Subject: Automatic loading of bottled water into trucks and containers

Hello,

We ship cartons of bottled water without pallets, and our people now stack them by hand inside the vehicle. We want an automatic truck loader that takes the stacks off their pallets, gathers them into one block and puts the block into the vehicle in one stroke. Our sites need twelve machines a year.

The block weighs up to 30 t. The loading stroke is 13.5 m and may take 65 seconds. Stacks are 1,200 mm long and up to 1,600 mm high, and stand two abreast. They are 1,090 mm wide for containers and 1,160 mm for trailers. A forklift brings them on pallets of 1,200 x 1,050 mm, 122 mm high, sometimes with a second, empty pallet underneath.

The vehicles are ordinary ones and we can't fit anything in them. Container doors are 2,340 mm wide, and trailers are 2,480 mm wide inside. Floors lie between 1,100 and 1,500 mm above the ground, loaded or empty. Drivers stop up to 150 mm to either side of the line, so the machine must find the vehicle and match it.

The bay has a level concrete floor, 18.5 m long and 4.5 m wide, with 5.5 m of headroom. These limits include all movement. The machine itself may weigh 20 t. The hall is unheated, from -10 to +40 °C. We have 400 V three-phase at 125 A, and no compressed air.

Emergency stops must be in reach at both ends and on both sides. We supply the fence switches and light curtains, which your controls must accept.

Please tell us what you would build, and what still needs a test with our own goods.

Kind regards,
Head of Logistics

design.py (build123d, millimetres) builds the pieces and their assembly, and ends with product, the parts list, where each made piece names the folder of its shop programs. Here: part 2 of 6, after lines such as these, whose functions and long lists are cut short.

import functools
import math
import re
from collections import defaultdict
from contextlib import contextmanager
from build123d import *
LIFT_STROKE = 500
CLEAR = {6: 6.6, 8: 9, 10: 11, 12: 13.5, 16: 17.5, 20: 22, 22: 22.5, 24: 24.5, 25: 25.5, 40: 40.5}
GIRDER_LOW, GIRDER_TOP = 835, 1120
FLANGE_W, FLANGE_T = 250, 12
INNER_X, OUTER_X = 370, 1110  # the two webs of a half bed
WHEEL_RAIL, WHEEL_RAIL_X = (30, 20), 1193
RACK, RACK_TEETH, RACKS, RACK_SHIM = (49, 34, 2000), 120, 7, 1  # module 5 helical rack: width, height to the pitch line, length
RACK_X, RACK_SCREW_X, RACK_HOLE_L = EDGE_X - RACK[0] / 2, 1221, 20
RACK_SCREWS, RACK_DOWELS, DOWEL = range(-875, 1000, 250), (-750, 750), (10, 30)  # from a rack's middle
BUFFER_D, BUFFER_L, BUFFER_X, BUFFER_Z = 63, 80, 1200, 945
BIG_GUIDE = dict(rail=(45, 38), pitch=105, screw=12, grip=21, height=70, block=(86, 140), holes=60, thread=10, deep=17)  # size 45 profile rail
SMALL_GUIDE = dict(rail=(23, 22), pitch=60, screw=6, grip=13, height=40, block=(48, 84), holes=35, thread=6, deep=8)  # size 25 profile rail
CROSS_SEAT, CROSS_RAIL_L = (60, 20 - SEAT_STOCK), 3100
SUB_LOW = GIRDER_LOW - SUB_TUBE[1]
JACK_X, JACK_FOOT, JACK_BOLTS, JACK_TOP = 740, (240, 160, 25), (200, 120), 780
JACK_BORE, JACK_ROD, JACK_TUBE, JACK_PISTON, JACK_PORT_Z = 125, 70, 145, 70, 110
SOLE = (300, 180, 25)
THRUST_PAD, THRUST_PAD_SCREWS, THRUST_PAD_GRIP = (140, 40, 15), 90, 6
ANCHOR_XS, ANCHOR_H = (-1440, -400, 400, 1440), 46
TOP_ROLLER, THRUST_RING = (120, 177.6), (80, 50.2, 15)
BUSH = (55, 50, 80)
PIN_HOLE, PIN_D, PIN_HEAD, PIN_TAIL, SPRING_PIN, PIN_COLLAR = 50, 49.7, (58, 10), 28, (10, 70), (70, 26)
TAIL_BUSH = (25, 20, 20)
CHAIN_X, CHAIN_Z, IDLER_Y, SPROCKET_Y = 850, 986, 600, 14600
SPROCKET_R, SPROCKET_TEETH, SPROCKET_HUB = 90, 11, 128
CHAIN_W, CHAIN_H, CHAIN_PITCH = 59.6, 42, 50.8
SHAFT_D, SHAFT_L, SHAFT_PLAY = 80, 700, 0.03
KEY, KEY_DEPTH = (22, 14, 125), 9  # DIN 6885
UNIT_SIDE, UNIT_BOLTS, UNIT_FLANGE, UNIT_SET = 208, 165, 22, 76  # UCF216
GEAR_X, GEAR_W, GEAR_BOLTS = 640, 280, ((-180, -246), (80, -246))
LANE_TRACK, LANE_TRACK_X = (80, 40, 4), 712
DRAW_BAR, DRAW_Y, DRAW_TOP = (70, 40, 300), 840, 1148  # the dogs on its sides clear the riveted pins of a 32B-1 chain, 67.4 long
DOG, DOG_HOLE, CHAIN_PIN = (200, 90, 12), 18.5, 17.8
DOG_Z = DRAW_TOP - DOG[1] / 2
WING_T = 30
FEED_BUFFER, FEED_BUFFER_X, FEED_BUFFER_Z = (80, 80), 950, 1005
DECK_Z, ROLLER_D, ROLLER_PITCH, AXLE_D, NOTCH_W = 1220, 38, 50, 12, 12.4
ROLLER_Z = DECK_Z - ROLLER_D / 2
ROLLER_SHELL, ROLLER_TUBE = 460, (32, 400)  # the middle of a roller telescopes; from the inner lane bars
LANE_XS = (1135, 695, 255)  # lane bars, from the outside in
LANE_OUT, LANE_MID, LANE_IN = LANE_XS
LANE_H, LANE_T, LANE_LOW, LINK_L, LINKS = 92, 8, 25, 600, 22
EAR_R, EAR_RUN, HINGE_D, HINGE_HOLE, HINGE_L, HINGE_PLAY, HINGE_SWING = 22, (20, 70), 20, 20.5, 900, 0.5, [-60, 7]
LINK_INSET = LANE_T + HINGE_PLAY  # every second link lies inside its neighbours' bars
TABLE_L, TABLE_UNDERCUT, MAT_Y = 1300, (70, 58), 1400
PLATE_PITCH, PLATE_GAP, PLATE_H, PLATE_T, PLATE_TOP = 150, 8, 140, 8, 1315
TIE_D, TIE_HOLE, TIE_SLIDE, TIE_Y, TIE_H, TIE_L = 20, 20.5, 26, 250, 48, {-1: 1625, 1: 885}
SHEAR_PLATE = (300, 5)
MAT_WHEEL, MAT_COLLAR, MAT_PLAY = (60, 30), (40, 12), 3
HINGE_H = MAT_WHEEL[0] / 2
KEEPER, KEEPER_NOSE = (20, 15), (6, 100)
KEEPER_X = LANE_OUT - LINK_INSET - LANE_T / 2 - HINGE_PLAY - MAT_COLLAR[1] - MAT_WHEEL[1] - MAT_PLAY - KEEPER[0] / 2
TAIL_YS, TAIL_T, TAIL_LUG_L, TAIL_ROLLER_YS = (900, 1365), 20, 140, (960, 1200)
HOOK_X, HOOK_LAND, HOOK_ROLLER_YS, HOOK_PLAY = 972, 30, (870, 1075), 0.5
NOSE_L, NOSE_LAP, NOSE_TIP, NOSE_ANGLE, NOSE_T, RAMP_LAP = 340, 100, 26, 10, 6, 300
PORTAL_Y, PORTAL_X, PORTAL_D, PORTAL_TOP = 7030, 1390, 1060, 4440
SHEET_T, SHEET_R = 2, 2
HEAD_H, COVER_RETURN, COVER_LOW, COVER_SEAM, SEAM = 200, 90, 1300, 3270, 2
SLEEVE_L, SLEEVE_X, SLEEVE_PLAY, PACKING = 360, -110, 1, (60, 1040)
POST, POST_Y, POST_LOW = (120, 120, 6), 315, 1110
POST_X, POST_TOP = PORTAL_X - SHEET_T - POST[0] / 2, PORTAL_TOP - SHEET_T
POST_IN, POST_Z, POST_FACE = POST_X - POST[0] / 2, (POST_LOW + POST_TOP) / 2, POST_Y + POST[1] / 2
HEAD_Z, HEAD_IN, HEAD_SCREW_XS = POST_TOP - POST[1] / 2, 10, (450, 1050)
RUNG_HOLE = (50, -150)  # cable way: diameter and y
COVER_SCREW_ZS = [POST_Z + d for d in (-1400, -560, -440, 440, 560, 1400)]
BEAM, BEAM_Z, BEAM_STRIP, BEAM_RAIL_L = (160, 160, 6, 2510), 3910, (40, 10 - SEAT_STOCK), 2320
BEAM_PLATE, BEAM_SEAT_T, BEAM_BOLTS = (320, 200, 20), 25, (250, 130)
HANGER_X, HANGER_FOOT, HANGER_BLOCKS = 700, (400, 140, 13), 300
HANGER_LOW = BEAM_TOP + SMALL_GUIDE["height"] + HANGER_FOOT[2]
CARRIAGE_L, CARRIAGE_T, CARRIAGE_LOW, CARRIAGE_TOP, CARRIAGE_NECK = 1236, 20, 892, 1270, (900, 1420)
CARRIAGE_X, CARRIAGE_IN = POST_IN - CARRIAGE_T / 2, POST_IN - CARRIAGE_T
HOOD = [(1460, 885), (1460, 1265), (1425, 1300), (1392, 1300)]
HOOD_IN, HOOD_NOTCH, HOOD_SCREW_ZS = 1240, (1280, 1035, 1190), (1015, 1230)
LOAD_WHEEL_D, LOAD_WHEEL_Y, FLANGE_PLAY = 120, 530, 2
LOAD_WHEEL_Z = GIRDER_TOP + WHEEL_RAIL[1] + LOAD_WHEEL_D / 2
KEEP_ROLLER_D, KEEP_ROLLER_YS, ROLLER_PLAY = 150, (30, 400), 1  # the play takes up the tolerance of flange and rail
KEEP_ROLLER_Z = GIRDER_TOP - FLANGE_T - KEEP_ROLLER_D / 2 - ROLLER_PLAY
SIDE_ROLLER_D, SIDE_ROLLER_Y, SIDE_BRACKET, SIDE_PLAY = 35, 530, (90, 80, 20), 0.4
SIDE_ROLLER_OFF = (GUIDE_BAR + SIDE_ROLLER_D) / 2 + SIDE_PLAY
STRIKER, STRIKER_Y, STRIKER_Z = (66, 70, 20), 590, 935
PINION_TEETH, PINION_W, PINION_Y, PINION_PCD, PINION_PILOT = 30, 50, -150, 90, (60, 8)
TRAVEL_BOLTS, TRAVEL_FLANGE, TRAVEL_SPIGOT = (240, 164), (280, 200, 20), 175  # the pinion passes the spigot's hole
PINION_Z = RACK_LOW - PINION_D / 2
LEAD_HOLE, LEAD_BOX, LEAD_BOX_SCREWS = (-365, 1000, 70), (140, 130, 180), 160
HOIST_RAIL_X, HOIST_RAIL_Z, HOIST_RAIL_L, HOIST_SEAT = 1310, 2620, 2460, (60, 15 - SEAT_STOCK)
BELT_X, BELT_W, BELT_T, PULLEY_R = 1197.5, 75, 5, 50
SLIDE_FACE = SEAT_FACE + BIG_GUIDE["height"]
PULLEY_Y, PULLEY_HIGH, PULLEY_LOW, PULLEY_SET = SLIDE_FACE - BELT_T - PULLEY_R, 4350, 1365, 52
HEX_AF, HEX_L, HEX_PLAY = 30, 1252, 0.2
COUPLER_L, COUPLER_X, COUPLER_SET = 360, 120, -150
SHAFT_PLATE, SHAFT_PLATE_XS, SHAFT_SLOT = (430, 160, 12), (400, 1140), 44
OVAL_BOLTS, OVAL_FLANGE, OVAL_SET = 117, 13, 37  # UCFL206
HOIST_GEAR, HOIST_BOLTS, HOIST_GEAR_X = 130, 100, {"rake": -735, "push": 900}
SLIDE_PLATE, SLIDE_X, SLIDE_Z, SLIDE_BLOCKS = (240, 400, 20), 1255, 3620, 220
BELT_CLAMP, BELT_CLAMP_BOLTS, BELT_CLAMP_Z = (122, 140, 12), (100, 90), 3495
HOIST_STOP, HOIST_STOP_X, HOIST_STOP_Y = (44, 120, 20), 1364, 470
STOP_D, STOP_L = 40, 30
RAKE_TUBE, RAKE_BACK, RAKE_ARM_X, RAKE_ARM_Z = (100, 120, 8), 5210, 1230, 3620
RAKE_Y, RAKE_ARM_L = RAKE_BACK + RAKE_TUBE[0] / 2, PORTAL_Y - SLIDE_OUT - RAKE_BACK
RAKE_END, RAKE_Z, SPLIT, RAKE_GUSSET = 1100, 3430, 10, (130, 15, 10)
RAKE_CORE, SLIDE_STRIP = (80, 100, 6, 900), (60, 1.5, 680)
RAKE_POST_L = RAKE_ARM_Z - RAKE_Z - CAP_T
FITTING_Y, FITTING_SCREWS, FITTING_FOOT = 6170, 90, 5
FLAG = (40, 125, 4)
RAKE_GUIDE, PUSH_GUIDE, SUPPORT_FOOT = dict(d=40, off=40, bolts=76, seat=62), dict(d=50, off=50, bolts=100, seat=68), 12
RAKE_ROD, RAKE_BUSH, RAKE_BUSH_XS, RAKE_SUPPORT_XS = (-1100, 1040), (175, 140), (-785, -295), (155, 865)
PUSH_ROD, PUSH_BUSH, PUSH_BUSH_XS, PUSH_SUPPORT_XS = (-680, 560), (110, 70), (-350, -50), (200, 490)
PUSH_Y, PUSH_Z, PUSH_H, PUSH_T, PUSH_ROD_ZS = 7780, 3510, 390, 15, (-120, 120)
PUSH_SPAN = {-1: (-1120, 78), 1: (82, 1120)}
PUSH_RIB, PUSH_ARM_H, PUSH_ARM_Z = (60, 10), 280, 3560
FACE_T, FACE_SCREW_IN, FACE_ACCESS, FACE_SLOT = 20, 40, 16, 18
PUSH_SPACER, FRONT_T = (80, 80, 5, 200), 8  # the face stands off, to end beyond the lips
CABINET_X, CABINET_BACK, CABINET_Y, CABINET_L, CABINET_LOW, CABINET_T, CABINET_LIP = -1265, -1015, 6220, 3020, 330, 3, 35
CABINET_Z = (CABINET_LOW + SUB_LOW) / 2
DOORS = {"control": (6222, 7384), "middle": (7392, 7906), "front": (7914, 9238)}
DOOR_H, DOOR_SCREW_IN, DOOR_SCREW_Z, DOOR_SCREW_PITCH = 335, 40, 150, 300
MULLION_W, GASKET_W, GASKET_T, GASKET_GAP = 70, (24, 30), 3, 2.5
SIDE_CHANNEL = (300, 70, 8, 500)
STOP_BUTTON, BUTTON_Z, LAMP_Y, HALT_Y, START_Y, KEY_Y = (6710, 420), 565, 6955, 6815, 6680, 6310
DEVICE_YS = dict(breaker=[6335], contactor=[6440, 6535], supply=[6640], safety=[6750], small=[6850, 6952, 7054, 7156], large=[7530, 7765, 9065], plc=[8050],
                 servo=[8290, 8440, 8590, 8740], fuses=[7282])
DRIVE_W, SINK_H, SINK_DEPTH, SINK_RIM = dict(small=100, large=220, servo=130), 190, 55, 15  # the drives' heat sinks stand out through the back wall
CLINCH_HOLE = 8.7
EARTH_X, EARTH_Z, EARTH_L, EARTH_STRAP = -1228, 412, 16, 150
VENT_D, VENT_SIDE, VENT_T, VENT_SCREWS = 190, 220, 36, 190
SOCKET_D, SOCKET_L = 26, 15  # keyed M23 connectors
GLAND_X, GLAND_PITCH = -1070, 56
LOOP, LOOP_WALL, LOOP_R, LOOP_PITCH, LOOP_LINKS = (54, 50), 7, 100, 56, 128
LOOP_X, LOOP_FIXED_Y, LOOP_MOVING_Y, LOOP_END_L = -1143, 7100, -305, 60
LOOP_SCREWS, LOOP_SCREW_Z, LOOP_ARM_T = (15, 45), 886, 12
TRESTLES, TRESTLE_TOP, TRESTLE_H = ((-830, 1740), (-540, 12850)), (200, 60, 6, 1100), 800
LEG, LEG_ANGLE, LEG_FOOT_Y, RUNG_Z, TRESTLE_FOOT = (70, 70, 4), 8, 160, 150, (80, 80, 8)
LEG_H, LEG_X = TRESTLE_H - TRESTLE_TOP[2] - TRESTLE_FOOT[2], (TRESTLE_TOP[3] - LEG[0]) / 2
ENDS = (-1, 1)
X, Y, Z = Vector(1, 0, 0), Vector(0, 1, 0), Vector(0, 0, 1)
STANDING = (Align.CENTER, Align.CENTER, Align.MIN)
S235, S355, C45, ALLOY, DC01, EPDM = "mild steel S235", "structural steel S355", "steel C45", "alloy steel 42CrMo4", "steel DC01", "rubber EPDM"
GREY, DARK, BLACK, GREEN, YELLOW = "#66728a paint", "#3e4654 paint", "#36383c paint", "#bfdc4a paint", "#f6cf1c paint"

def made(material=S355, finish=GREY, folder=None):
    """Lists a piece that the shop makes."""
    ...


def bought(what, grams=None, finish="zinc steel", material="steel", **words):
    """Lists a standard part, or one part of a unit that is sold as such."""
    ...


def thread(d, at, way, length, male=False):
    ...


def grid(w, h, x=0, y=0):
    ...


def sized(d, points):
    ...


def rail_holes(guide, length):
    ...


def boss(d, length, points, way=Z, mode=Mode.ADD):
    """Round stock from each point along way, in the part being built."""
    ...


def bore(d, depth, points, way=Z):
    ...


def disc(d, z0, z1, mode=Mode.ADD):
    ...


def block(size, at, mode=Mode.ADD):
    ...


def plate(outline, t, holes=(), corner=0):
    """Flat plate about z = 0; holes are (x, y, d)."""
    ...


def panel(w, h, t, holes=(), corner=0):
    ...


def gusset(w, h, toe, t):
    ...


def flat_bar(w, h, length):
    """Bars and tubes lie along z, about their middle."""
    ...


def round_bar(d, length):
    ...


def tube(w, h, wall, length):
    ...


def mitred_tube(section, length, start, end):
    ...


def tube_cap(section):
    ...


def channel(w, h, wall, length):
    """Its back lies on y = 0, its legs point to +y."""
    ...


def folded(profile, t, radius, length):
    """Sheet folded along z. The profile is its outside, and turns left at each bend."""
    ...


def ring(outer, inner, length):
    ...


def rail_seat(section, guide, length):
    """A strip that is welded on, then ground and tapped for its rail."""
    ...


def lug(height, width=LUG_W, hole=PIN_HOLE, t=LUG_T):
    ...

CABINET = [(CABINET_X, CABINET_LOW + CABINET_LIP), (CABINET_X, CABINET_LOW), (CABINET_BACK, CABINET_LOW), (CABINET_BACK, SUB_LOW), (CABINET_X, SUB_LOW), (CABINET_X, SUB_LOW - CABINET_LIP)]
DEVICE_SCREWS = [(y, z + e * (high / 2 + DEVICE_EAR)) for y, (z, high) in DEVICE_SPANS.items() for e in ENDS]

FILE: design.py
MULLION_YS = [CABINET_Y + MULLION_W / 2, *[(DOORS[a][1] + DOORS[b][0]) / 2 for a, b in (("control", "middle"), ("middle", "front"))], CABINET_Y + CABINET_L - MULLION_W / 2]


def gland_ys(name, count=1):
    """A row of glands over or under each device of a kind."""
    return [y + (k - (count - 1) / 2) * GLAND_PITCH for y in DEVICE_YS[name] for k in range(count)]


ROOF_GLANDS = [*gland_ys("safety", 2), *gland_ys("small"), *gland_ys("large")[1:], *gland_ys("plc", 4), *gland_ys("servo")]
FLOOR_GLANDS = [*gland_ys("safety", 2), gland_ys("large")[0], *gland_ys("plc", 2)]
GLANDS = [(25, ROOF_GLANDS, SUB_LOW, Z), (25, FLOOR_GLANDS, CABINET_LOW, -Z), (40, gland_ys("breaker"), CABINET_LOW, -Z)]


def door_screws(name):
    y0, span = DOORS[name][0] + DOOR_SCREW_IN, DOORS[name][1] - DOORS[name][0] - 2 * DOOR_SCREW_IN
    gaps = math.ceil(span / DOOR_SCREW_PITCH)
    return [(y0 + k * span / gaps, CABINET_Z + e * DOOR_SCREW_Z) for k in range(gaps + 1) for e in ENDS]


@made(DC01)
def make_cabinet():
    middle = CABINET_Y + CABINET_L / 2
    with BuildPart() as part:
        add(folded(CABINET, CABINET_T, CABINET_T, CABINET_L))
        bore(CLINCH_HOLE, CABINET_T, [(CABINET_X, z, middle - y) for name in DOORS for y, z in door_screws(name)], X)
        bore(CLINCH_HOLE, CABINET_T, [(CABINET_BACK, z, middle - y) for y, z in DEVICE_SCREWS], -X)
        with BuildSketch(Plane.YZ.offset(CABINET_BACK)):
            for name, width in DRIVE_W.items():
                with Locations(*[(CABINET_Z, middle - y) for y in DEVICE_YS[name]]):
                    RectangleRounded(SINK_H + 4, width - 2 * SINK_RIM + 4, CABINET_T)
        extrude(amount=-CABINET_T, mode=Mode.SUBTRACT)
        for d, ys, z, outward in GLANDS:
            bore(CLEAR[d], CABINET_T, [(GLAND_X, z, middle - y) for y in ys], Y * -outward.Z)
    return part.part


@made(DC01)
def make_cabinet_end():
    return panel(CABINET_BACK - CABINET_X, SUB_LOW - CABINET_LOW, CABINET_T, [(0, 0, VENT_D), *sized(CLEAR[6], grid(VENT_SCREWS, VENT_SCREWS))], 2 * CABINET_T)


@made(DC01)
def make_mullion():
    """Closes the front behind the doors' upright edges, so that each gasket has a seat all round."""
    return panel(MULLION_W, SUB_LOW - CABINET_LOW - 2 * CABINET_LIP, CABINET_T)


def gasket(name):
    y0, y1 = DOORS[name]
    with BuildPart() as part:
        add(panel(y1 - y0, DOOR_H, GASKET_T, [(y - (y0 + y1) / 2, z - CABINET_Z, CLEAR[6]) for y, z in door_screws(name)], CABINET_T))
        Box(y1 - y0 - 2 * GASKET_W[0], DOOR_H - 2 * GASKET_W[1], GASKET_T, mode=Mode.SUBTRACT)
    return part.part


@made(EPDM, "black rubber")
def make_control_gasket():
    return gasket("control")


@made(EPDM, "black rubber")
def make_middle_gasket():
    return gasket("middle")


@made(EPDM, "black rubber")
def make_front_gasket():
    return gasket("front")


def door(name, buttons=()):
    y0, y1 = DOORS[name]
    holes = [*sized(CLEAR[6], door_screws(name)), *sized(CLEAR[22], buttons)]
    return panel(y1 - y0, DOOR_H, CABINET_T, [(y - (y0 + y1) / 2, z - CABINET_Z, d) for y, z, d in holes], CABINET_T)


BUTTONS = [STOP_BUTTON, *[(y, BUTTON_Z) for y in (LAMP_Y, HALT_Y, START_Y, KEY_Y)]]


@made(DC01)
def make_control_door():
    return door("control", BUTTONS)  # 22.5 holes to IEC 60947-5-1


@made(DC01)
def make_middle_door():
    return door("middle")


@made(DC01)
def make_front_door():
    return door("front")


@made()
def make_side_channel():
    return channel(*SIDE_CHANNEL)


# ================================================================ Chain plate and pallet table
def roller_notches(length):
    """The rollers' axles drop into them."""
    with BuildSketch() as sketch:
        with Locations((length / 2, ROLLER_Z - AXLE_D / 2 - GIRDER_TOP + ROLLER_D / 2)):
            with GridLocations(ROLLER_PITCH, 0, length // ROLLER_PITCH, 1):
                SlotOverall(ROLLER_D, NOTCH_W, rotation=90)
    return sketch.sketch


@made(finish=BLACK)
def make_lane_bar():
    """Three of them and a tie make a link; the wheels' axles are the chain's pins."""
    low, top, end, (flat, slope) = HINGE_H - EAR_R, HINGE_H + EAR_R, PLATE_GAP / 2, EAR_RUN
    half = [(end, LANE_H), (end, top), (0, top), (0, low), (flat, low), (slope, LANE_LOW)]
    with BuildPart() as part:
        with BuildSketch():
            Polygon(*half, *[(LINK_L - y, z) for y, z in reversed(half)], align=None)
            with Locations((0, HINGE_H), (LINK_L, HINGE_H)):
                Circle(EAR_R)
                Circle(HINGE_HOLE / 2, mode=Mode.SUBTRACT)
            for y, d in ((TIE_Y, TIE_HOLE), (LINK_L - TIE_Y, TIE_SLIDE)):
                with Locations((y, TIE_H)):
                    Circle(d / 2, mode=Mode.SUBTRACT)
            add(roller_notches(LINK_L), mode=Mode.SUBTRACT)
        extrude(amount=LANE_T / 2, both=True)
    return part.part


@made(finish=BLACK)
def make_table_bar():
    """Undercut at its front end for the tail car."""
    y, z = TABLE_L - TABLE_UNDERCUT[0], TABLE_UNDERCUT[1]
    with BuildPart() as part:
        with BuildSketch():
            Polygon((0, 0), (y, 0), (y, z), (TABLE_L, z), (TABLE_L, LANE_H), (0, LANE_H), align=None)
            add(roller_notches(TABLE_L), mode=Mode.SUBTRACT)
        extrude(amount=LANE_T / 2, both=True)
    return part.part


@made(S235, BLACK)
def make_side_plate():
    return panel(PLATE_PITCH - PLATE_GAP, PLATE_H, PLATE_T, corner=PLATE_T)


@made(S235, BLACK)
def make_short_side_plate():
    return panel(ROLLER_PITCH - PLATE_GAP, PLATE_H, PLATE_T, corner=PLATE_T)


@made(finish=BLACK)
def make_near_tie():
    return round_bar(TIE_D, TIE_L[-1])  # its free end runs loosely in the far link's inner lane bar


@made(finish=BLACK)
def make_far_tie():
    return round_bar(TIE_D, TIE_L[1])


@made(finish=BLACK)
def make_shear_plate():
    """Spreads the tail car's thrust over the first link's three lanes."""
    return panel(LANE_OUT - LANE_MID - LANE_T, *SHEAR_PLATE)


@made(C45, "zinc steel")
def make_link_axle():
    return round_bar(HINGE_D, HINGE_L)


KEEPER_OFF = (KEEPER[0] + SIDE_ROLLER_D) / 2 + SIDE_PLAY
TAIL_ROLLERS = [(KEEPER_X + e * KEEPER_OFF, y) for y in TAIL_ROLLER_YS for e in ENDS]
HOOK_ROLLERS = list(zip(HOOK_ROLLER_YS, (GIRDER_TOP + SIDE_ROLLER_D / 2, GIRDER_TOP - FLANGE_T - HOOK_PLAY - SIDE_ROLLER_D / 2)))


@made(finish=BLACK)
def make_tail_plate():
    """The tail car stays on the bed at full feed, on its keeper bar and hooked under the flange, and draws the links back in line."""
    (y0, y1), neck = TAIL_YS, MAT_Y - TAIL_LUG_L
    x0, x1 = LANE_MID - LINK_INSET + LANE_T / 2, LANE_OUT - LINK_INSET - LANE_T / 2
    return plate([(x0, y1), (x0, neck), (LANE_TRACK_X, neck), (CHAIN_X - DRAW_BAR[0], y0), (x1, y0), (x1, y1)], TAIL_T, sized(16, TAIL_ROLLERS))


@made(finish=BLACK)
def make_tail_lug():
    return lug(TAIL_LUG_L, 2 * EAR_R, HINGE_HOLE, LANE_T)


@made(finish=BLACK)
def make_tail_hook():
    """One roller runs on the girder's flange, the other under it."""
    (y0, z0), (y1, z1), top = *HOOK_ROLLERS, DRAW_TOP + TAIL_T
    rear, front, throat, sole, heel = y0 - HOOK_LAND, y1 + HOOK_LAND, y1 - HOOK_LAND, z0 - HOOK_LAND, z1 - HOOK_LAND
    outline = [(rear, top), (rear, sole), (throat, sole), (throat, heel), (front, heel), (front, DRAW_TOP), (TAIL_YS[0], DRAW_TOP), (TAIL_YS[0], top)]
    return plate(outline, SIDE_BRACKET[2], sized(16, HOOK_ROLLERS))


@made(finish=BLACK)
def make_draw_bar():
    return flat_bar(*DRAW_BAR)


@made(finish=BLACK)
def make_chain_dog():
    return panel(*DOG, [(e * CHAIN_PITCH, CHAIN_Z + SPROCKET_R - DOG_Z, DOG_HOLE) for e in ENDS])


@made(finish=BLACK)
def make_stop_wing():
    """Lies across the rear ends of the draw bar and both dogs, and hangs down beside the chain."""
    heel, side, over = -DRAW_BAR[0] / 2 - DOG[2], DRAW_BAR[0] / 2 + 5, CHAIN_Z + SPROCKET_R + CHAIN_H / 2 + 4
    x, r, edge = FEED_BUFFER_X - CHAIN_X, FEED_BUFFER[0] / 2, OUTER_X - FLANGE_W / 2 - CHAIN_X - 3
    return plate([(heel, over), (side, over), (side, FEED_BUFFER_Z - r), (edge, FEED_BUFFER_Z - r), (edge, FEED_BUFFER_Z + r), (x, DRAW_TOP), (heel, DRAW_TOP)], WING_T)


NOSE_RUN = NOSE_L - PLATE_GAP / 2
RAMP_L = NOSE_RUN / math.cos(math.radians(NOSE_ANGLE))


@made(finish=BLACK)
def make_nose_rib():
    """Laps the last link's bar. Its underside is a skid, which lifts that link over what is lower than its tip."""
    low, top, end, (flat, slope) = HINGE_H - EAR_R, HINGE_H + EAR_R, PLATE_GAP / 2, EAR_RUN
    tip = LANE_H - NOSE_RUN * math.tan(math.radians(NOSE_ANGLE))
    outline = [(-NOSE_LAP, LANE_LOW), (-slope, LANE_LOW), (-flat, low), (flat, low), (NOSE_L, NOSE_TIP), (NOSE_L, tip), (end, LANE_H), (end, top), (-NOSE_LAP, top)]
    return plate(outline, LANE_T, [(0, HINGE_H, HINGE_HOLE)])


RIB_OUT, RIB_IN = LANE_OUT - HINGE_PLAY + LANE_T / 2, LANE_IN - HINGE_PLAY - LANE_T / 2
RAMP_SPAN = {-1: (-RIB_OUT, RIB_IN - MAT_PLAY), 1: (RIB_IN, RIB_OUT)}


@made()
def make_near_ramp():
    return panel(RAMP_SPAN[-1][1] - RAMP_SPAN[-1][0], RAMP_L, NOSE_T)


@made()
def make_far_ramp():
    return panel(RAMP_SPAN[1][1] - RAMP_SPAN[1][0], RAMP_L, NOSE_T)


@made()
def make_ramp_lap():
    """Slides under the near ramp, and closes the nose when the bed is widened."""
    return panel(RAMP_LAP, RAMP_L, NOSE_T)


# ================================================================ Portal
@made(finish=DARK)
def make_carriage_plate():
    end, neck, top = CARRIAGE_L / 2, CARRIAGE_NECK[0] / 2, CARRIAGE_NECK[1]
    outline = [(-end, CARRIAGE_LOW), (end, CARRIAGE_LOW), (end, CARRIAGE_TOP), (neck, CARRIAGE_TOP), (neck, top), (-neck, top), (-neck, CARRIAGE_TOP), (-end, CARRIAGE_TOP)]
    studs = [hole for e, y in zip(ENDS, KEEP_ROLLER_YS) for hole in ((e * LOAD_WHEEL_Y, LOAD_WHEEL_Z, CLEAR[24]), (y, KEEP_ROLLER_Z, 20), (e * PULLEY_Y, PULLEY_LOW, 20))]
    gearbox = [(PINION_Y, PINION_Z, TRAVEL_SPIGOT), *sized(12, grid(*TRAVEL_BOLTS, PINION_Y, PINION_Z))]
    leads = [LEAD_HOLE, *[(LEAD_HOLE[0], LEAD_HOLE[1] + e * LEAD_BOX_SCREWS / 2, 6) for e in ENDS]]
    with BuildPart() as part:
        add(plate(outline, CARRIAGE_T, [*studs, *gearbox, *leads]))
        for e in ENDS:
            bore(6, 12, [(e * end, z, 0) for z in HOOD_SCREW_ZS], X * -e)
    return part.part


@made(finish=DARK)
def make_side_roller_bracket():
    return panel(*SIDE_BRACKET, [(e * SIDE_ROLLER_OFF, 0, 16) for e in ENDS])


@made(finish=DARK)
def make_striker():
    return panel(*STRIKER)


LOOP_ARM_W = CARRIAGE_IN + LOOP_X + LOOP[0] / 2 - 5


@made(finish=DARK)
def make_chain_arm():
    """Reaches under the rack to the energy chain's moving end."""
    return panel(LOOP_ARM_W, LOOP_END_L, LOOP_ARM_T, [(CARRIAGE_IN + LOOP_X - LOOP_ARM_W / 2, y - LOOP_END_L / 2, 6) for y in LOOP_SCREWS])


@made()
def make_post():
    """Its holes are alike from both ends, so one post serves all four corners."""
    with BuildPart() as part:
        add(tube(*POST, POST_TOP - POST_LOW))
        bore(6, POST[2], [(POST[0] / 2, 0, z - POST_Z) for z in COVER_SCREW_ZS], -X)
    return part.part


@made()
def make_hoist_seat():
    return rail_seat(HOIST_SEAT, BIG_GUIDE, HOIST_RAIL_L)


@made()
def make_rung():
    with BuildPart() as part:
        add(tube(*POST, 2 * POST_Y - POST[1]))
        bore(RUNG_HOLE[0], POST[1], [(0, POST[1] / 2, -RUNG_HOLE[1])], -Y)
    return part.part


@made()
def make_head_tube():
    with BuildPart() as part:
        add(tube(*POST, POST_IN - HEAD_IN))
        bore(6, POST[2], [(0, POST[1] / 2, x - (POST_IN + HEAD_IN) / 2) for x in HEAD_SCREW_XS], -Y)
    return part.part


@made(S235)
def make_head_tube_cap():
    return tube_cap(POST)


@made()
def make_shaft_plate():
    """Takes a flange bearing or a hoist gearbox; the shaft drops into its slot."""
    x = PULLEY_Y - (POST[1] + SHAFT_PLATE[0]) / 2
    with BuildPart() as part:
        add(panel(*SHAFT_PLATE, [*[(x + e * OVAL_BOLTS / 2, 0, 12) for e in ENDS], *sized(CLEAR[8], grid(HOIST_BOLTS, HOIST_BOLTS, x))]))
        with BuildSketch():
            with Locations((x, SHAFT_PLATE[1] / 2)):
                SlotCenterToCenter(SHAFT_PLATE[1], SHAFT_SLOT, rotation=90)
        extrude(amount=SHAFT_PLATE[2], both=True, mode=Mode.SUBTRACT)
    return part.part


def hexagon(across, length):
    with BuildPart() as part:
        with BuildSketch():
            RegularPolygon(across / 2, 6, major_radius=False)
        extrude(amount=length / 2, both=True)
    return part.part


@made(C45, "bright steel")
def make_hoist_shaft():
    return hexagon(HEX_AF, HEX_L)


@made()
def make_hoist_stop():
    return panel(*HOIST_STOP, [(0, HOIST_STOP_Y - POST_FACE - HOIST_STOP[1] / 2, 8)])


@made()
def make_second_beam():
    return tube(*BEAM)


@made()
def make_beam_strip():
    return rail_seat(BEAM_STRIP, SMALL_GUIDE, BEAM_RAIL_L)


@made(S235)
def make_beam_cap():
    return tube_cap(BEAM)


@made()
def make_beam_plate():
    return panel(*BEAM_PLATE, sized(CLEAR[16], grid(*BEAM_BOLTS)))


@made()
def make_beam_seat():
    return panel(2 * POST_Y - POST[1], BEAM_PLATE[1], BEAM_SEAT_T, sized(16, grid(*BEAM_BOLTS)))


@made()
def make_hanger():
    return tube(*POST, POST_TOP - POST[1] - HANGER_LOW)


@made()
def make_hanger_foot():
    length, w, t = HANGER_FOOT
    with BuildPart() as part:
        add(flat_bar(w, t, length))
        bore(CLEAR[6], t, [(x, t / 2, z) for e in ENDS for x, z in grid(SMALL_GUIDE["holes"], SMALL_GUIDE["holes"], y=e * HANGER_BLOCKS / 2)], -Y)
    return part.part


def trough(width, depth):
    return [(-depth, -width / 2), (0, -width / 2), (0, width / 2), (-depth, width / 2)]


COLUMN_COVER, HEAD_COVER = trough(PORTAL_D, COVER_RETURN), trough(PORTAL_D, HEAD_H)
HEAD_SLEEVE = trough(PORTAL_D + 2 * (SHEET_T + SLEEVE_PLAY), HEAD_H + SHEET_T + SLEEVE_PLAY)
LOWER_COVER, UPPER_COVER = (COVER_LOW + SEAM, COVER_SEAM - SEAM), (COVER_SEAM + SEAM, PORTAL_TOP - HEAD_H - SEAM)
HEAD_COVER_SPAN = (SEAM, PORTAL_X - SHEET_T)


def column_cover(z0, z1):
    with BuildPart() as part:
        add(folded(COLUMN_COVER, SHEET_T, SHEET_R, z1 - z0))
        bore(CLEAR[6], SHEET_T, [(0, e * POST_Y, z - (z0 + z1) / 2) for e in ENDS for z in COVER_SCREW_ZS if z0 < z < z1], -X)
    return part.part


@made(DC01)
def make_lower_cover():
    return column_cover(*LOWER_COVER)


@made(DC01)
def make_upper_cover():
    return column_cover(*UPPER_COVER)


@made(DC01)
def make_head_cover():
    x0, x1 = HEAD_COVER_SPAN
    with BuildPart() as part:
        add(folded(HEAD_COVER, SHEET_T, SHEET_R, x1 - x0))
        bore(CLEAR[6], SHEET_T, [(0, 0, x - (x0 + x1) / 2) for x in HEAD_SCREW_XS], -X)
    return part.part


@made(DC01)
def make_head_sleeve():
    return folded(HEAD_SLEEVE, SHEET_T, SHEET_R, SLEEVE_L)


@made(DC01)
def make_sleeve_packing():
    return panel(*PACKING, SLEEVE_PLAY)  # keeps the sleeve off the cover that slides in it


@made(DC01)
def make_head_end():
    return panel(PORTAL_D, HEAD_H, SHEET_T, corner=SHEET_R + SHEET_T)


@made(DC01, GREEN)
def make_hood():
    return folded(HOOD, SHEET_T, SHEET_R, CARRIAGE_L)


@made(DC01, GREEN)
def make_hood_end():
    x, z0, z1 = HOOD_NOTCH
    outline = [*HOOD, (HOOD[-1][0], CARRIAGE_TOP), (HOOD_IN, CARRIAGE_TOP), (HOOD_IN, z1), (x, z1), (x, z0), (HOOD_IN, z0), (HOOD_IN, HOOD[0][1])]
    return plate(outline, SHEET_T, [(CARRIAGE_X, z, CLEAR[6]) for z in HOOD_SCREW_ZS])


# ================================================================ Rake and push plate
SLIDE_SCREWS = [p for e in ENDS for p in grid(BIG_GUIDE["holes"], BIG_GUIDE["holes"], HOIST_RAIL_X, SLIDE_Z + e * SLIDE_BLOCKS / 2)]
BELT_SCREWS = grid(*BELT_CLAMP_BOLTS, BELT_X, BELT_CLAMP_Z)


@made(finish=GREEN)
def make_slide_plate():
    return panel(*SLIDE_PLATE, [(x - SLIDE_X, z - SLIDE_Z, d) for x, z, d in sized(CLEAR[10], SLIDE_SCREWS) + sized(CLEAR[8], BELT_SCREWS)])


@made(finish=DARK, folder="slide_plate")
def make_push_slide_plate():
    return make_slide_plate()


def rod_screws(guide, bush, bush_xs, support_xs, zs=(0,)):
    """For the bushes on the near half, and for the rod's supports on the far half."""
    return {-1: [p for x in bush_xs for z in zs for p in grid(bush[1], guide["bolts"], x, z)],
            1: [(x, z + e * guide["bolts"] / 2) for x in support_xs for z in zs for e in ENDS]}


RAKE_SCREWS = rod_screws(RAKE_GUIDE, RAKE_BUSH, RAKE_BUSH_XS, RAKE_SUPPORT_XS)
PUSH_SCREWS = rod_screws(PUSH_GUIDE, PUSH_BUSH, PUSH_BUSH_XS, PUSH_SUPPORT_XS, PUSH_ROD_ZS)
FACE_SCREWS = {s: grid(x1 - x0 - 2 * FACE_SCREW_IN, PUSH_H / 3, (x0 + x1) / 2) for s, (x0, x1) in PUSH_SPAN.items()}


@made(finish=GREEN)
def make_rake_arm():
    with BuildPart() as part:
        add(tube(*RAKE_TUBE, RAKE_ARM_L))
        bore(6, RAKE_TUBE[2], [(0, RAKE_TUBE[1] / 2, RAKE_BACK + RAKE_ARM_L / 2 - FITTING_Y + e * FITTING_SCREWS / 2) for e in ENDS], -Y)
    return part.part


@made(finish=GREEN)
def make_arm_gusset():
    return gusset(RAKE_GUSSET[0], *RAKE_GUSSET)


@made(finish=GREEN)
def make_rake_stub():
    return tube(*RAKE_TUBE, RAKE_ARM_X - RAKE_TUBE[0] / 2 - RAKE_END)


@made(finish=GREEN)
def make_rake_post():
    return tube(*RAKE_TUBE, RAKE_POST_L)


@made(S235, GREEN)
def make_rake_cap():
    return tube_cap(RAKE_TUBE)


@made(S235, GREEN)
def make_reflector_flag():
    return panel(*FLAG)


def rake_bar(side):
    middle = side * (RAKE_END + SPLIT) / 2
    with BuildPart() as part:
        add(tube(*RAKE_TUBE, RAKE_END - SPLIT))
        bore(8, RAKE_TUBE[2], [(-RAKE_TUBE[0] / 2, z, x - middle) for x, z in RAKE_SCREWS[side]], X)
    return part.part


@made(finish=GREEN)
def make_near_rake_bar():
    return rake_bar(-1)


@made(finish=GREEN)
def make_far_rake_bar():
    return rake_bar(1)


@made(finish=GREEN)
def make_core_plate():
    return panel(*RAKE_TUBE[:2], SPLIT, corner=2 * RAKE_TUBE[2])


@made(finish=GREEN)
def make_rake_core():
    """Slides in the near bar, so that the two bars bend as one beam and don't twist the hoist guides."""
    return tube(*RAKE_CORE)


@made("hardened shaft steel", "chrome")
def make_rake_rod():
    return round_bar(RAKE_GUIDE["d"], RAKE_ROD[1] - RAKE_ROD[0])


@made("hardened shaft steel", "chrome")
def make_push_rod():
    return round_bar(PUSH_GUIDE["d"], PUSH_ROD[1] - PUSH_ROD[0])


@made(finish=DARK)
def make_push_arm():
    return panel(PUSH_Y + PUSH_T - PORTAL_Y - SLIDE_FACE, PUSH_ARM_H, PUSH_T)


def push_sheet(side, t, holes):
    x0, x1 = PUSH_SPAN[side]
    return panel(x1 - x0, PUSH_H, t, [(x - (x0 + x1) / 2, z, d) for x, z, d in holes])


@made(finish=GREEN)
def make_near_push_plate():
    return push_sheet(-1, PUSH_T, sized(8, PUSH_SCREWS[-1]) + sized(FACE_ACCESS, FACE_SCREWS[-1]))


@made(finish=GREEN)
def make_far_push_plate():
    return push_sheet(1, PUSH_T, sized(8, PUSH_SCREWS[1]) + sized(FACE_ACCESS, FACE_SCREWS[1]))

@made(finish=GREEN)
def make_push_spacer():
    return tube(*PUSH_SPACER)


def push_front(side):
    """The holes at the split locate the plastic face; the outer slots let it grow and shrink with the weather."""
    middle = sum(PUSH_SPAN[side]) / 2
    with BuildPart() as part:
        add(push_sheet(side, FRONT_T, sized(CLEAR[8], FACE_SCREWS[side])))
        with BuildSketch():
            with Locations(*[(x - middle, z) for x, z in FACE_SCREWS[side] if side * (x - middle) > 0]):
                SlotOverall(FACE_SLOT, CLEAR[8])
        extrude(amount=FRONT_T, both=True, mode=Mode.SUBTRACT)
    return part.part


@made(finish=GREEN)
def make_near_push_front():
    return push_front(-1)


@made(finish=GREEN)
def make_far_push_front():
    return push_front(1)


@made("PP", "#bfdc4a plastic")
def make_near_push_face():
    return push_sheet(-1, FACE_T, sized(8, FACE_SCREWS[-1]))


@made("PP", "#bfdc4a plastic")
def make_far_push_face():
    return push_sheet(1, FACE_T, sized(8, FACE_SCREWS[1]))


@made(finish=GREEN)
def make_near_push_rib():
    return flat_bar(*PUSH_RIB, PUSH_SPAN[-1][1] - PUSH_SPAN[-1][0])


@made(finish=GREEN)
def make_far_push_rib():
    return flat_bar(*PUSH_RIB, PUSH_SPAN[1][1] - PUSH_SPAN[1][0])


# ================================================================ Trestles
LEG_SLOPE, LEG_COS = math.tan(math.radians(LEG_ANGLE)), math.cos(math.radians(LEG_ANGLE))
LEG_L, TRESTLE_RUNG_L = LEG_H / LEG_COS, 2 * (LEG_FOOT_Y - RUNG_Z * LEG_SLOPE) - LEG[0] / LEG_COS


@made(S235, YELLOW)
def make_trestle_top():
    return channel(*TRESTLE_TOP)


@made(S235, YELLOW)
def make_trestle_cap():
    return tube_cap(TRESTLE_TOP)


@made(S235, YELLOW)
def make_trestle_leg():
    return mitred_tube(LEG, LEG_L, -LEG_ANGLE, -LEG_ANGLE)


@made(S235, BLACK)
def make_trestle_foot():
    return panel(*TRESTLE_FOOT, corner=3 * LEG[2])


@made(S235, YELLOW)
def make_trestle_rail():
    return tube(*LEG, 2 * LEG_X - LEG[0])


@made(S235, YELLOW)
def make_trestle_rung():
    return mitred_tube(LEG, TRESTLE_RUNG_L, LEG_ANGLE, -LEG_ANGLE)


# ================================================================ Bought: fasteners
HEX_HEAD = {10: (16, 6.4, 8.4), 12: (18, 7.5, 10.8), 16: (24, 10, 14.8), 20: (30, 12.5, 18), 22: (28, 0, 6), 24: (36, 15, 21.5), 25: (32, 8, 6), 40: (50, 10, 7)}  # across flats, head, nut


def hex_bolt(d, length):
    with BuildPart() as part:
        with Locations((0, 0, HEX_HEAD[d][1] / 2)):
            add(hexagon(*HEX_HEAD[d][:2]))
        disc(d, -length, 0)
    return part.part


def hex_nut(d):
    with BuildPart() as part:
        with Locations((0, 0, HEX_HEAD[d][2] / 2)):
            add(hexagon(HEX_HEAD[d][0], HEX_HEAD[d][2]))
        Hole(d / 2)
    return part.part


def socket_screw(d, length, head, high, key):
    with BuildPart() as part:
        disc(d, -length, 0)
        if high:
            disc(head, 0, high)
        with Locations((0, 0, high)):
            add(hexagon(key, high or d), mode=Mode.SUBTRACT)
    return part.part


def cap_screw(d, length):
    return socket_screw(d, length, {6: 10, 8: 13, 10: 16, 12: 18}[d], d, {6: 5, 8: 6, 10: 8, 12: 10}[d])


@bought("ISO4017 M10x20")
def make_bolt_m10x20():
    return hex_bolt(10, 20)


@bought("ISO4017 M10x25")
def make_bolt_m10x25():
    return hex_bolt(10, 25)


@bought("ISO4017 M10x30")
def make_bolt_m10x30():
    return hex_bolt(10, 30)


@bought("ISO4017 M10x40")
def make_bolt_m10x40():
    return hex_bolt(10, 40)


@bought("ISO4017 M12x25")
def make_bolt_m12x25():
    return hex_bolt(12, 25)


@bought("ISO4017 M12x40")
def make_bolt_m12x40():
    return hex_bolt(12, 40)


@bought("ISO4017 M16x40")
def make_bolt_m16x40():
    return hex_bolt(16, 40)


@bought("ISO4017 M16x45")
def make_bolt_m16x45():
    return hex_bolt(16, 45)


@bought("ISO4017 M20x60")
def make_bolt_m20x60():
    return hex_bolt(20, 60)


@bought("ISO4017 M20x180")
def make_bolt_m20x180():
    return hex_bolt(20, 180)


@bought("ISO4762 M6x10", finish="blackened steel")
def make_screw_m6x10():
    return cap_screw(6, 10)


@bought("ISO4762 M6x12", finish="blackened steel")
def make_screw_m6x12():
    return cap_screw(6, 12)


@bought("ISO4762 M6x16", finish="blackened steel")
def make_screw_m6x16():
    return cap_screw(6, 16)


@bought("ISO4762 M6x20", finish="blackened steel")
def make_screw_m6x20():
    return cap_screw(6, 20)


@bought("ISO4762 M8x20", finish="blackened steel")
def make_screw_m8x20():
    return cap_screw(8, 20)


@bought("ISO4762 M8x25", finish="blackened steel")
def make_screw_m8x25():
    return cap_screw(8, 25)


@bought("ISO4762 M8x30", finish="blackened steel")
def make_screw_m8x30():
    return cap_screw(8, 30)


@bought("ISO4762 M8x35", finish="blackened steel")
def make_screw_m8x35():
    return cap_screw(8, 35)


@bought("ISO4762 M8x70", finish="blackened steel")
def make_screw_m8x70():
    return cap_screw(8, 70)


@bought("ISO4762 M8x80", finish="blackened steel")
def make_screw_m8x80():
    return cap_screw(8, 80)


@bought("ISO4762 M10x30", finish=GREY)
def make_screw_m10x30():
    return cap_screw(10, 30)


@bought("ISO4762 M10x35", finish="blackened steel")
def make_screw_m10x35():
    return cap_screw(10, 35)


@bought("ISO4762 M10x40", finish="blackened steel")
def make_screw_m10x40():
    return cap_screw(10, 40)


@bought("ISO4762 M12x35", finish="blackened steel")
def make_screw_m12x35():
    return cap_screw(12, 35)


@bought("ISO7380 M6x8")
def make_cover_screw():
    return socket_screw(6, 8, 10.5, 3.3, 4)


@bought("ISO7380 M6x12")
def make_cabinet_screw():
    return socket_screw(6, 12, 10.5, 3.3, 4)


@bought("ISO7380 M6x16", finish=GREY)
def make_door_screw():
    return socket_screw(6, 16, 10.5, 3.3, 4)


@bought("ISO2338 10x30", finish="bright steel")
def make_dowel():
    with BuildPart() as part:
        disc(DOWEL[0], 0, DOWEL[1])
        chamfer(part.edges().filter_by(GeomType.CIRCLE), 1)
    return part.part


@bought("CLINCH M6")
def make_clinch_nut():
    with BuildPart() as part:
        disc(11, 0, 4)
        disc(CLINCH_HOLE, -0.9, 0)
        Hole(3)
    return part.part


@bought("weld-on earth stud M6 x 16 on a foot 20, with nut and ring terminal", 16)
def make_earth_stud():
    with BuildPart() as part:
        disc(6, 0, EARTH_L)
        disc(20, 0, 4)
        with Locations((0, 0, 6.5)):
            add(hexagon(10, 5))
    return part.part


@bought("ISO4026 M8x10", finish="blackened steel")
def make_set_screw_m8():
    return socket_screw(8, 10, 0, 0, 4)


@bought("ISO4026 M10x16", finish="blackened steel")
def make_set_screw_m10():
    return socket_screw(10, 16, 0, 0, 5)


DOG_GRIP = DRAW_BAR[0] + 2 * DOG[2]


@bought("extended pin for chain 32B, 17.8, hardened, with head and thread M16", 215, "blackened steel", threads=[thread(16, (0, 0, 2 - DOG_GRIP), -Z, 19, True)])
def make_dog_pin():
    with BuildPart() as part:
        add(hex_bolt(16, DOG_GRIP + 17))
        disc(CHAIN_PIN, 2 - DOG_GRIP, 0)
    return part.part


@bought("all-metal lock nut M16", 35, threads=[thread(16, (0, 0, 0), Z, HEX_HEAD[16][2])])
def make_lock_nut_m16():
    return hex_nut(16)


@bought("ISO4032 M16")
def make_nut_m16():
    return hex_nut(16)


@bought("ISO4032 M20")
def make_nut_m20():
    return hex_nut(20)


@bought("ISO4032 M24")
def make_nut_m24():
    return hex_nut(24)


@bought("threaded foundation rod M20, set in the floor with resin", 100, threads=[thread(20, (0, 0, ANCHOR_H / 2), -Z, ANCHOR_H, True)])
def make_anchor():
    return round_bar(20, ANCHOR_H)  # drawn from the floor up


@bought("spring pin ISO 8752 10 x 70", 27, "blackened steel", "spring steel")
def make_spring_pin():
    return ring(SPRING_PIN[0] + 0.04, 6, SPRING_PIN[1])  # drawn as squeezed in its hole, without the slit


@bought("parallel key DIN 6885 A 22 x 14 x 125", 290, "bright steel")
def make_key():
    with BuildPart() as part:
        with BuildSketch(Plane.YZ.offset(SHAFT_D / 2 - KEY_DEPTH)):
            SlotOverall(KEY[2], KEY[0], rotation=90)
        extrude(amount=KEY[1])
    return part.part


@bought("wrapped bronze bush 50 x 55 x 80", 280, "bronze", "bronze")
def make_wheel_bush():
    return ring(BUSH[0] + 0.09, *BUSH[1:])


@bought("bronze thrust ring 50 x 80 x 15", 400, "bronze", "bronze")
def make_thrust_ring():
    return ring(*THRUST_RING)


@bought("sintered bronze bush 20 x 25 x 20", 24, "bronze", "bronze")
def make_tail_bush():
    return ring(TAIL_BUSH[0] + 0.05, *TAIL_BUSH[1:])


@bought("self-lubricating bronze wear plate 140 x 40 x 15, with shims", 640, "bronze", "bronze")
def make_thrust_pad():
    points = [(e * THRUST_PAD_SCREWS / 2, 0, THRUST_PAD_GRIP) for e in ENDS]
    with BuildPart() as part:
        Box(*THRUST_PAD, align=STANDING)
        chamfer(part.edges().group_by(Axis.Z)[-1], 1)
        bore(CLEAR[8], THRUST_PAD_GRIP, points, -Z)
        bore(15, THRUST_PAD[2], points)
    return part.part


@bought("steel-backed bronze slideway strip 60 x 1.5, dry running, 680 long", 480, "bronze", "bronze")
def make_slide_strip():
    return flat_bar(*SLIDE_STRIP)


def buffer(d, length, stud, stud_l):
    with BuildPart() as part:
        disc(d, 0, length)
        fillet(part.edges().sort_by(Axis.Z)[-1], d / 10)
        disc(stud, -stud_l, 0)
    return part.part


@bought("polyurethane crane buffer 63 x 80, stud M16", 380, "#e8283c plastic", "TPU", threads=[thread(16, (0, 0, 0), -Z, 35, True)])
def make_end_buffer():
    return buffer(BUFFER_D, BUFFER_L, 16, 35)


@bought("polyurethane crane buffer 80 x 80, 700 J, 31 kN, stud M12", 450, "#e8283c plastic", "TPU", threads=[thread(12, (0, 0, 0), -Z, 24, True)])
def make_feed_buffer():
    return buffer(*FEED_BUFFER, 12, 24)


@bought("rubber stop 40 x 30, stud M8", 65, "black rubber", "rubber", threads=[thread(8, (0, 0, 0), -Z, 18, True)])
def make_rubber_stop():
    return buffer(STOP_D, STOP_L, 8, 18)


# ================================================================ Bought: guides and bearings
def rail_body(guide, length, play=0):
    w, h = guide["rail"][0] / 2 + play, guide["rail"][1]
    half = [(w, -play), (w, 0.45 * h), (0.85 * w, 0.6 * h), (w, 0.75 * h), (w, h + play)]
    return plate([*half, *[(-x, y) for x, y in reversed(half)]], length)


def profile_rail(guide, length):
    with BuildPart() as part:
        add(rail_body(guide, length))
        bore(CLEAR[guide["screw"]], guide["grip"], [(0, 0, z) for z in rail_holes(guide, length)], Y)
        bore(1.5 * guide["screw"] + 2, guide["height"], [(0, guide["grip"], z) for z in rail_holes(guide, length)], Y)
    return part.part


def block_threads(guide):
    return [thread(guide["thread"], (x, guide["height"], z), -Y, guide["deep"]) for x, z in grid(guide["holes"], guide["holes"])]


def tap(threads):
    """The tapped holes that a bought unit lists."""
    for t in threads:
        run = Vector(t["to"]) - Vector(t["from"])
        bore(t["d"], run.length, [Vector(t["from"])], run.normalized())


def guide_block(guide):
    (w, length), top = guide["block"], guide["height"]
    with BuildPart() as part:
        block((w, 0.85 * top, 0.7 * length), (0, 0.575 * top, 0))
        block((w - 2, 0.8 * top, length), (0, 0.55 * top, 0))  # end caps with their seals
        add(rail_body(guide, length, 0.1), mode=Mode.SUBTRACT)
        tap(block_threads(guide))
    return part.part


@bought("profile rail 45, 3100 long", 32300, "ground steel")
def make_cross_rail():
    return profile_rail(BIG_GUIDE, CROSS_RAIL_L)


@bought("profile rail 45, 2460 long", 25600, "ground steel")
def make_hoist_rail():
    return profile_rail(BIG_GUIDE, HOIST_RAIL_L)


@bought("profile rail 25, 2320 long", 7450, "ground steel")
def make_beam_rail():
    return profile_rail(SMALL_GUIDE, BEAM_RAIL_L)


@bought("profile rail ball carriage 45, sealed, 77.6 kN", 2730, "ground steel", threads=block_threads(BIG_GUIDE))
def make_big_block():
    return guide_block(BIG_GUIDE)


@bought("profile rail ball carriage 25, sealed, 26.5 kN", 510, "ground steel", threads=block_threads(SMALL_GUIDE))
def make_small_block():
    return guide_block(SMALL_GUIDE)


def housed_bush(guide, length, holes):
    """Its seat lies on z = 0, the rod along x."""
    d, off, bolts, seat = guide.values()
    with BuildPart() as part:
        Box(length, bolts + 24, seat, align=STANDING)
        Box(length, d + 16, 2 * off - 2, align=STANDING)
        chamfer(part.edges().filter_by(Axis.X).group_by(Axis.Z)[-1], 8)
        bore(d + 0.1, length, [(-length / 2, 0, off)], X)
        bore(CLEAR[8], seat, [(x, y, 0) for x, y in grid(holes, bolts)])
    return part.part


@bought("housed linear plain bush 40, bronze lined, block 100 x 175 x 78", 3200, "aluminium", "aluminium")
def make_rake_bush():
    return housed_bush(RAKE_GUIDE, *RAKE_BUSH)


@bought("housed linear plain bush 50, bronze lined, block 124 x 110 x 98", 3000, "black paint", "aluminium")
def make_push_bush():
    return housed_bush(PUSH_GUIDE, *PUSH_BUSH)


def rod_support(guide):
    d, off, bolts, _ = guide.values()
    with BuildPart() as part:
        Box(44, bolts + 20, SUPPORT_FOOT, align=STANDING)
        Box(60, bolts - 18, off + 0.8 * d, align=STANDING)
        chamfer(part.edges().filter_by(Axis.X).group_by(Axis.Z)[-1], 8)
        bore(d, 60, [(-30, 0, off)], X)
        block((60, 2, d), (0, 0, off + 0.8 * d), Mode.SUBTRACT)
        bore(CLEAR[8], SUPPORT_FOOT, [(0, e * bolts / 2, 0) for e in ENDS])
    return part.part


@bought("slit shaft support clamp 40 with its screw", 520, "black paint", "aluminium")
def make_rod_support():
    return rod_support(RAKE_GUIDE)


@bought("slit shaft support clamp 50 with its screw", 920, "black paint", "aluminium")
def make_push_rod_support():
    return rod_support(PUSH_GUIDE)


def track_roller(steps, key_end=max):
    """A sealed roller on its stud, from (diameter, z from, z to); the stud's shoulder bears on z = 0."""
    with BuildPart() as part:
        for step in steps:
            disc(*step)
        with Locations((0, 0, key_end(z for step in steps for z in step[1:]))):
            add(hexagon(steps[0][0] / 2, 12), mode=Mode.SUBTRACT)
    return part.part


@bought("track roller 60 x 30, sealed needle bearing, 12 kN, on a sleeve 20 with slit clamp collar and its screw", 640, "blackened steel")
def make_mat_wheel():
    (d, w), (collar_d, collar_w) = MAT_WHEEL, MAT_COLLAR
    with BuildPart() as part:
        disc(d, collar_w, collar_w + w)
        chamfer(part.edges().filter_by(GeomType.CIRCLE), 2)
        disc(collar_d, 0, collar_w)
        Hole(HINGE_D / 2)
        block((2, collar_d / 2, collar_w - 2), (0, collar_d / 4, collar_w / 2 - 1), Mode.SUBTRACT)
    return part.part


@bought("flanged track roller 120, sealed roller bearing, eccentric stud M24 with its key socket at the nut's end", 5000, "blackened steel", threads=[thread(24, (0, 0, 4 - CARRIAGE_T), -Z, 30, True)])
def make_load_wheel():
    z0, z1 = [CARRIAGE_IN - WHEEL_RAIL_X + e * (WHEEL_RAIL[0] / 2 + FLANGE_PLAY) for e in ENDS]
    return track_roller([(24, -CARRIAGE_T - 26, 0), (50, 0, z0), (LOAD_WHEEL_D + 16, z0 - 8, z0), (LOAD_WHEEL_D, z0, z1), (LOAD_WHEEL_D + 16, z1, z1 + 8)], min)


@bought("track roller 150, sealed roller bearing, stud M20", 6300, "blackened steel", threads=[thread(20, (0, 0, 0), -Z, CARRIAGE_T, True)])
def make_keep_roller():
    z = CARRIAGE_IN - RACK_X + RACK[0] / 2 + 5
    return track_roller([(20, -CARRIAGE_T, 0), (60, 0, z), (KEEP_ROLLER_D, z, z + 35)])


@bought("cam follower 35 x 18, needle roller bearing, short stud M16", 170, "bright steel", threads=[thread(16, (0, 0, 0), -Z, SIDE_BRACKET[2], True)])
def make_side_roller():
    return track_roller([(16, -SIDE_BRACKET[2], 0), (26, 0, 5), (SIDE_ROLLER_D, 5, 23)])


UCF216, UCFL206 = "flanged bearing unit UCF216, shaft 80, bolts 165 apart", "oval flanged bearing unit, size 206, hexagon bore 30, bolts 117 apart"
SET_TOP = {8: HEX_AF / 2 + 10, 10: SHAFT_D / 2 + 16}  # where a set screw's top stands when its tip bears


def set_thread(d, z, outer):
    inner = HEX_AF / 2 if d == 8 else SHAFT_D / 2 - 1
    return [thread(d, (0, outer, z), -Y, outer - inner)]


def hex_bore():
    add(hexagon(HEX_AF + HEX_PLAY, 2 * COUPLER_L), mode=Mode.SUBTRACT)


def keyed_bore():
    disc(SHAFT_D, -GEAR_W, GEAR_W, Mode.SUBTRACT)
    block((KEY[1] + 1, KEY[0] + 0.05, 2 * GEAR_W), (SHAFT_D / 2 - KEY_DEPTH + KEY[1] / 2, 0, 0), Mode.SUBTRACT)


def rotor(steps, play=0):
    """The turning part of a unit, or with play the room that it takes in the fixed part."""
    for d, z0, z1 in steps:
        disc(d + 2 * play, z0 - play, z1 + play, Mode.SUBTRACT if play else Mode.ADD)


UNIT_RING, OVAL_RING = [(110, 4, 87), (140, 14, 50)], [(50, 3, 44), (62, 8, 26)]


@bought(UCF216, 4900, "#3a5a8c paint", "cast iron")
def make_feed_bearing():
    with BuildPart() as part:
        with BuildSketch():
            RectangleRounded(UNIT_SIDE, UNIT_SIDE, 20)
        extrude(amount=UNIT_FLANGE)
        disc(170, 0, 60)
        rotor([*UNIT_RING, (UNIT_RING[0][0], 0, 4)], 0.05)
        bore(CLEAR[20], UNIT_FLANGE, [(x, y, 0) for x, y in grid(UNIT_BOLTS, UNIT_BOLTS)])
    return part.part


@bought(UCF216, 2900, "bright steel", threads=set_thread(10, UNIT_SET, 55))
def make_feed_bearing_ring():
    with BuildPart() as part:
        rotor(UNIT_RING)
        Hole(SHAFT_D / 2)
        tap(set_thread(10, UNIT_SET, 55))
    return part.part


@bought(UCFL206, 600, DARK, "cast iron")
def make_hoist_bearing():
    with BuildPart() as part:
        with BuildSketch():
            Ellipse(74, 40)
        extrude(amount=OVAL_FLANGE)
        disc(76, 0, 31)
        rotor([*OVAL_RING, (OVAL_RING[0][0], 0, 3)], 0.05)
        bore(CLEAR[12], OVAL_FLANGE, [(e * OVAL_BOLTS / 2, 0, 0) for e in ENDS])
    return part.part


@bought(UCFL206, 320, "bright steel", threads=set_thread(8, OVAL_SET, 25))
def make_hoist_bearing_ring():
    with BuildPart() as part:
        rotor(OVAL_RING)
        hex_bore()
        tap(set_thread(8, OVAL_SET, 25))
    return part.part


ROLLER_UNIT = "telescopic conveyor roller 38 x 1.5, 2250 to 2480 long, five shells on ball bearings, half axles 12"
ROLLER_NECK = LANE_OUT - LANE_IN + LANE_T / 2 + 1


def half_roller():
    """One shell to each lane on a common axle, from the outer lane bar inward."""
    bars = [LANE_OUT - x for x in LANE_XS]
    disc(AXLE_D, -LANE_T / 2 + 0.5, ROLLER_NECK)
    for a, b in zip(bars, bars[1:]):
        disc(ROLLER_D, a + LANE_T / 2 + 1, b - LANE_T / 2 - 1)


@bought(ROLLER_UNIT, 2800, "#c9d3dc zinc steel")
def make_near_roller():
    with BuildPart() as part:
        half_roller()
        disc(ROLLER_D, ROLLER_NECK, ROLLER_NECK + ROLLER_SHELL)
        disc(ROLLER_TUBE[0] + 0.4, ROLLER_NECK + ROLLER_SHELL - ROLLER_TUBE[1], ROLLER_NECK + ROLLER_SHELL, Mode.SUBTRACT)
    return part.part


@bought(ROLLER_UNIT, 2600, "#c9d3dc zinc steel")
def make_far_roller():
    with BuildPart() as part:
        half_roller()
        disc(ROLLER_TUBE[0], ROLLER_NECK, ROLLER_NECK + ROLLER_TUBE[1])
    return part.part


# ================================================================ Bought: drives
def sockets(points, way, d=SOCKET_D):
    """Where leads and hoses are plugged in."""
    boss(d, SOCKET_L, points, way)


def finned_motor(d, length, at, way):
    """A brake motor from its flange at "at": fins, the cowl over fan, brake and encoder."""
    with BuildPart() as part:
        with BuildSketch(Plane(at, z_dir=way)):
            Circle(0.43 * d)
            with PolarLocations(0.45 * d, 16):
                Rectangle(0.08 * d, 0.03 * d)
        extrude(amount=0.65 * length)
        boss(d, 0.08 * length, [at], way)
        boss(d, 0.35 * length, [Vector(at) + way * 0.65 * length], way)
    return part.part


JACK = "double-acting hydraulic cylinder 125/70 x 500, ball-seated foot and saddle, two holding valves and stroke transducer, 210 bar"
JACK_FLOOR, JACK_L = 60, JACK_TOP - SOLE[2]
FOOT_BALL, HEAD_BALL = (75, 30), (45, JACK_L - 55)  # radius and height of the centre; each swivels 3 degrees in its seat, and is drawn in one with it
JACK_THREAD = [thread(20, (0, 0, JACK_L), -Z, 27)]


def ball_in_seat(ball, z0, z1):
    r, z = ball
    with BuildPart() as part:
        with Locations((0, 0, z)):
            Sphere(r)
        disc(3 * r, z0, z1, Mode.INTERSECT)
    return part.part


@bought(JACK, 45000, DARK)
def make_jack_barrel():
    with BuildPart() as part:
        block(JACK_FOOT, (0, 0, JACK_FOOT[2] / 2))
        disc(JACK_FOOT[1], 0, 35)  # the seat's retaining ring
        add(ball_in_seat(FOOT_BALL, 33, JACK_FLOOR - 8))
        disc(JACK_TUBE, JACK_FLOOR - 8, JACK_L - 80)
        block((60, 54, 90), (0, JACK_TUBE / 2 + 18, JACK_PORT_Z))  # holding valves
        sockets([(0, JACK_TUBE / 2 + 45, JACK_PORT_Z)], Y, 50)
        disc(JACK_BORE, JACK_FLOOR, JACK_FLOOR + JACK_PISTON + LIFT_STROKE, Mode.SUBTRACT)
        disc(JACK_ROD + 0.1, JACK_FLOOR, JACK_L, Mode.SUBTRACT)
        bore(CLEAR[16], JACK_FOOT[2], [(x, y, 0) for x, y in grid(*JACK_BOLTS)])
    return part.part


@bought(JACK, 27600, "chrome", threads=JACK_THREAD)
def make_jack_rod():
    with BuildPart() as part:
        disc(JACK_BORE - 0.1, JACK_FLOOR, JACK_FLOOR + JACK_PISTON)
        disc(JACK_ROD, JACK_FLOOR, JACK_L)
        add(ball_in_seat(HEAD_BALL, JACK_L - 78, JACK_L - 45))
        disc(110, JACK_L - 50, JACK_L)  # saddle
        tap(JACK_THREAD)
    return part.part
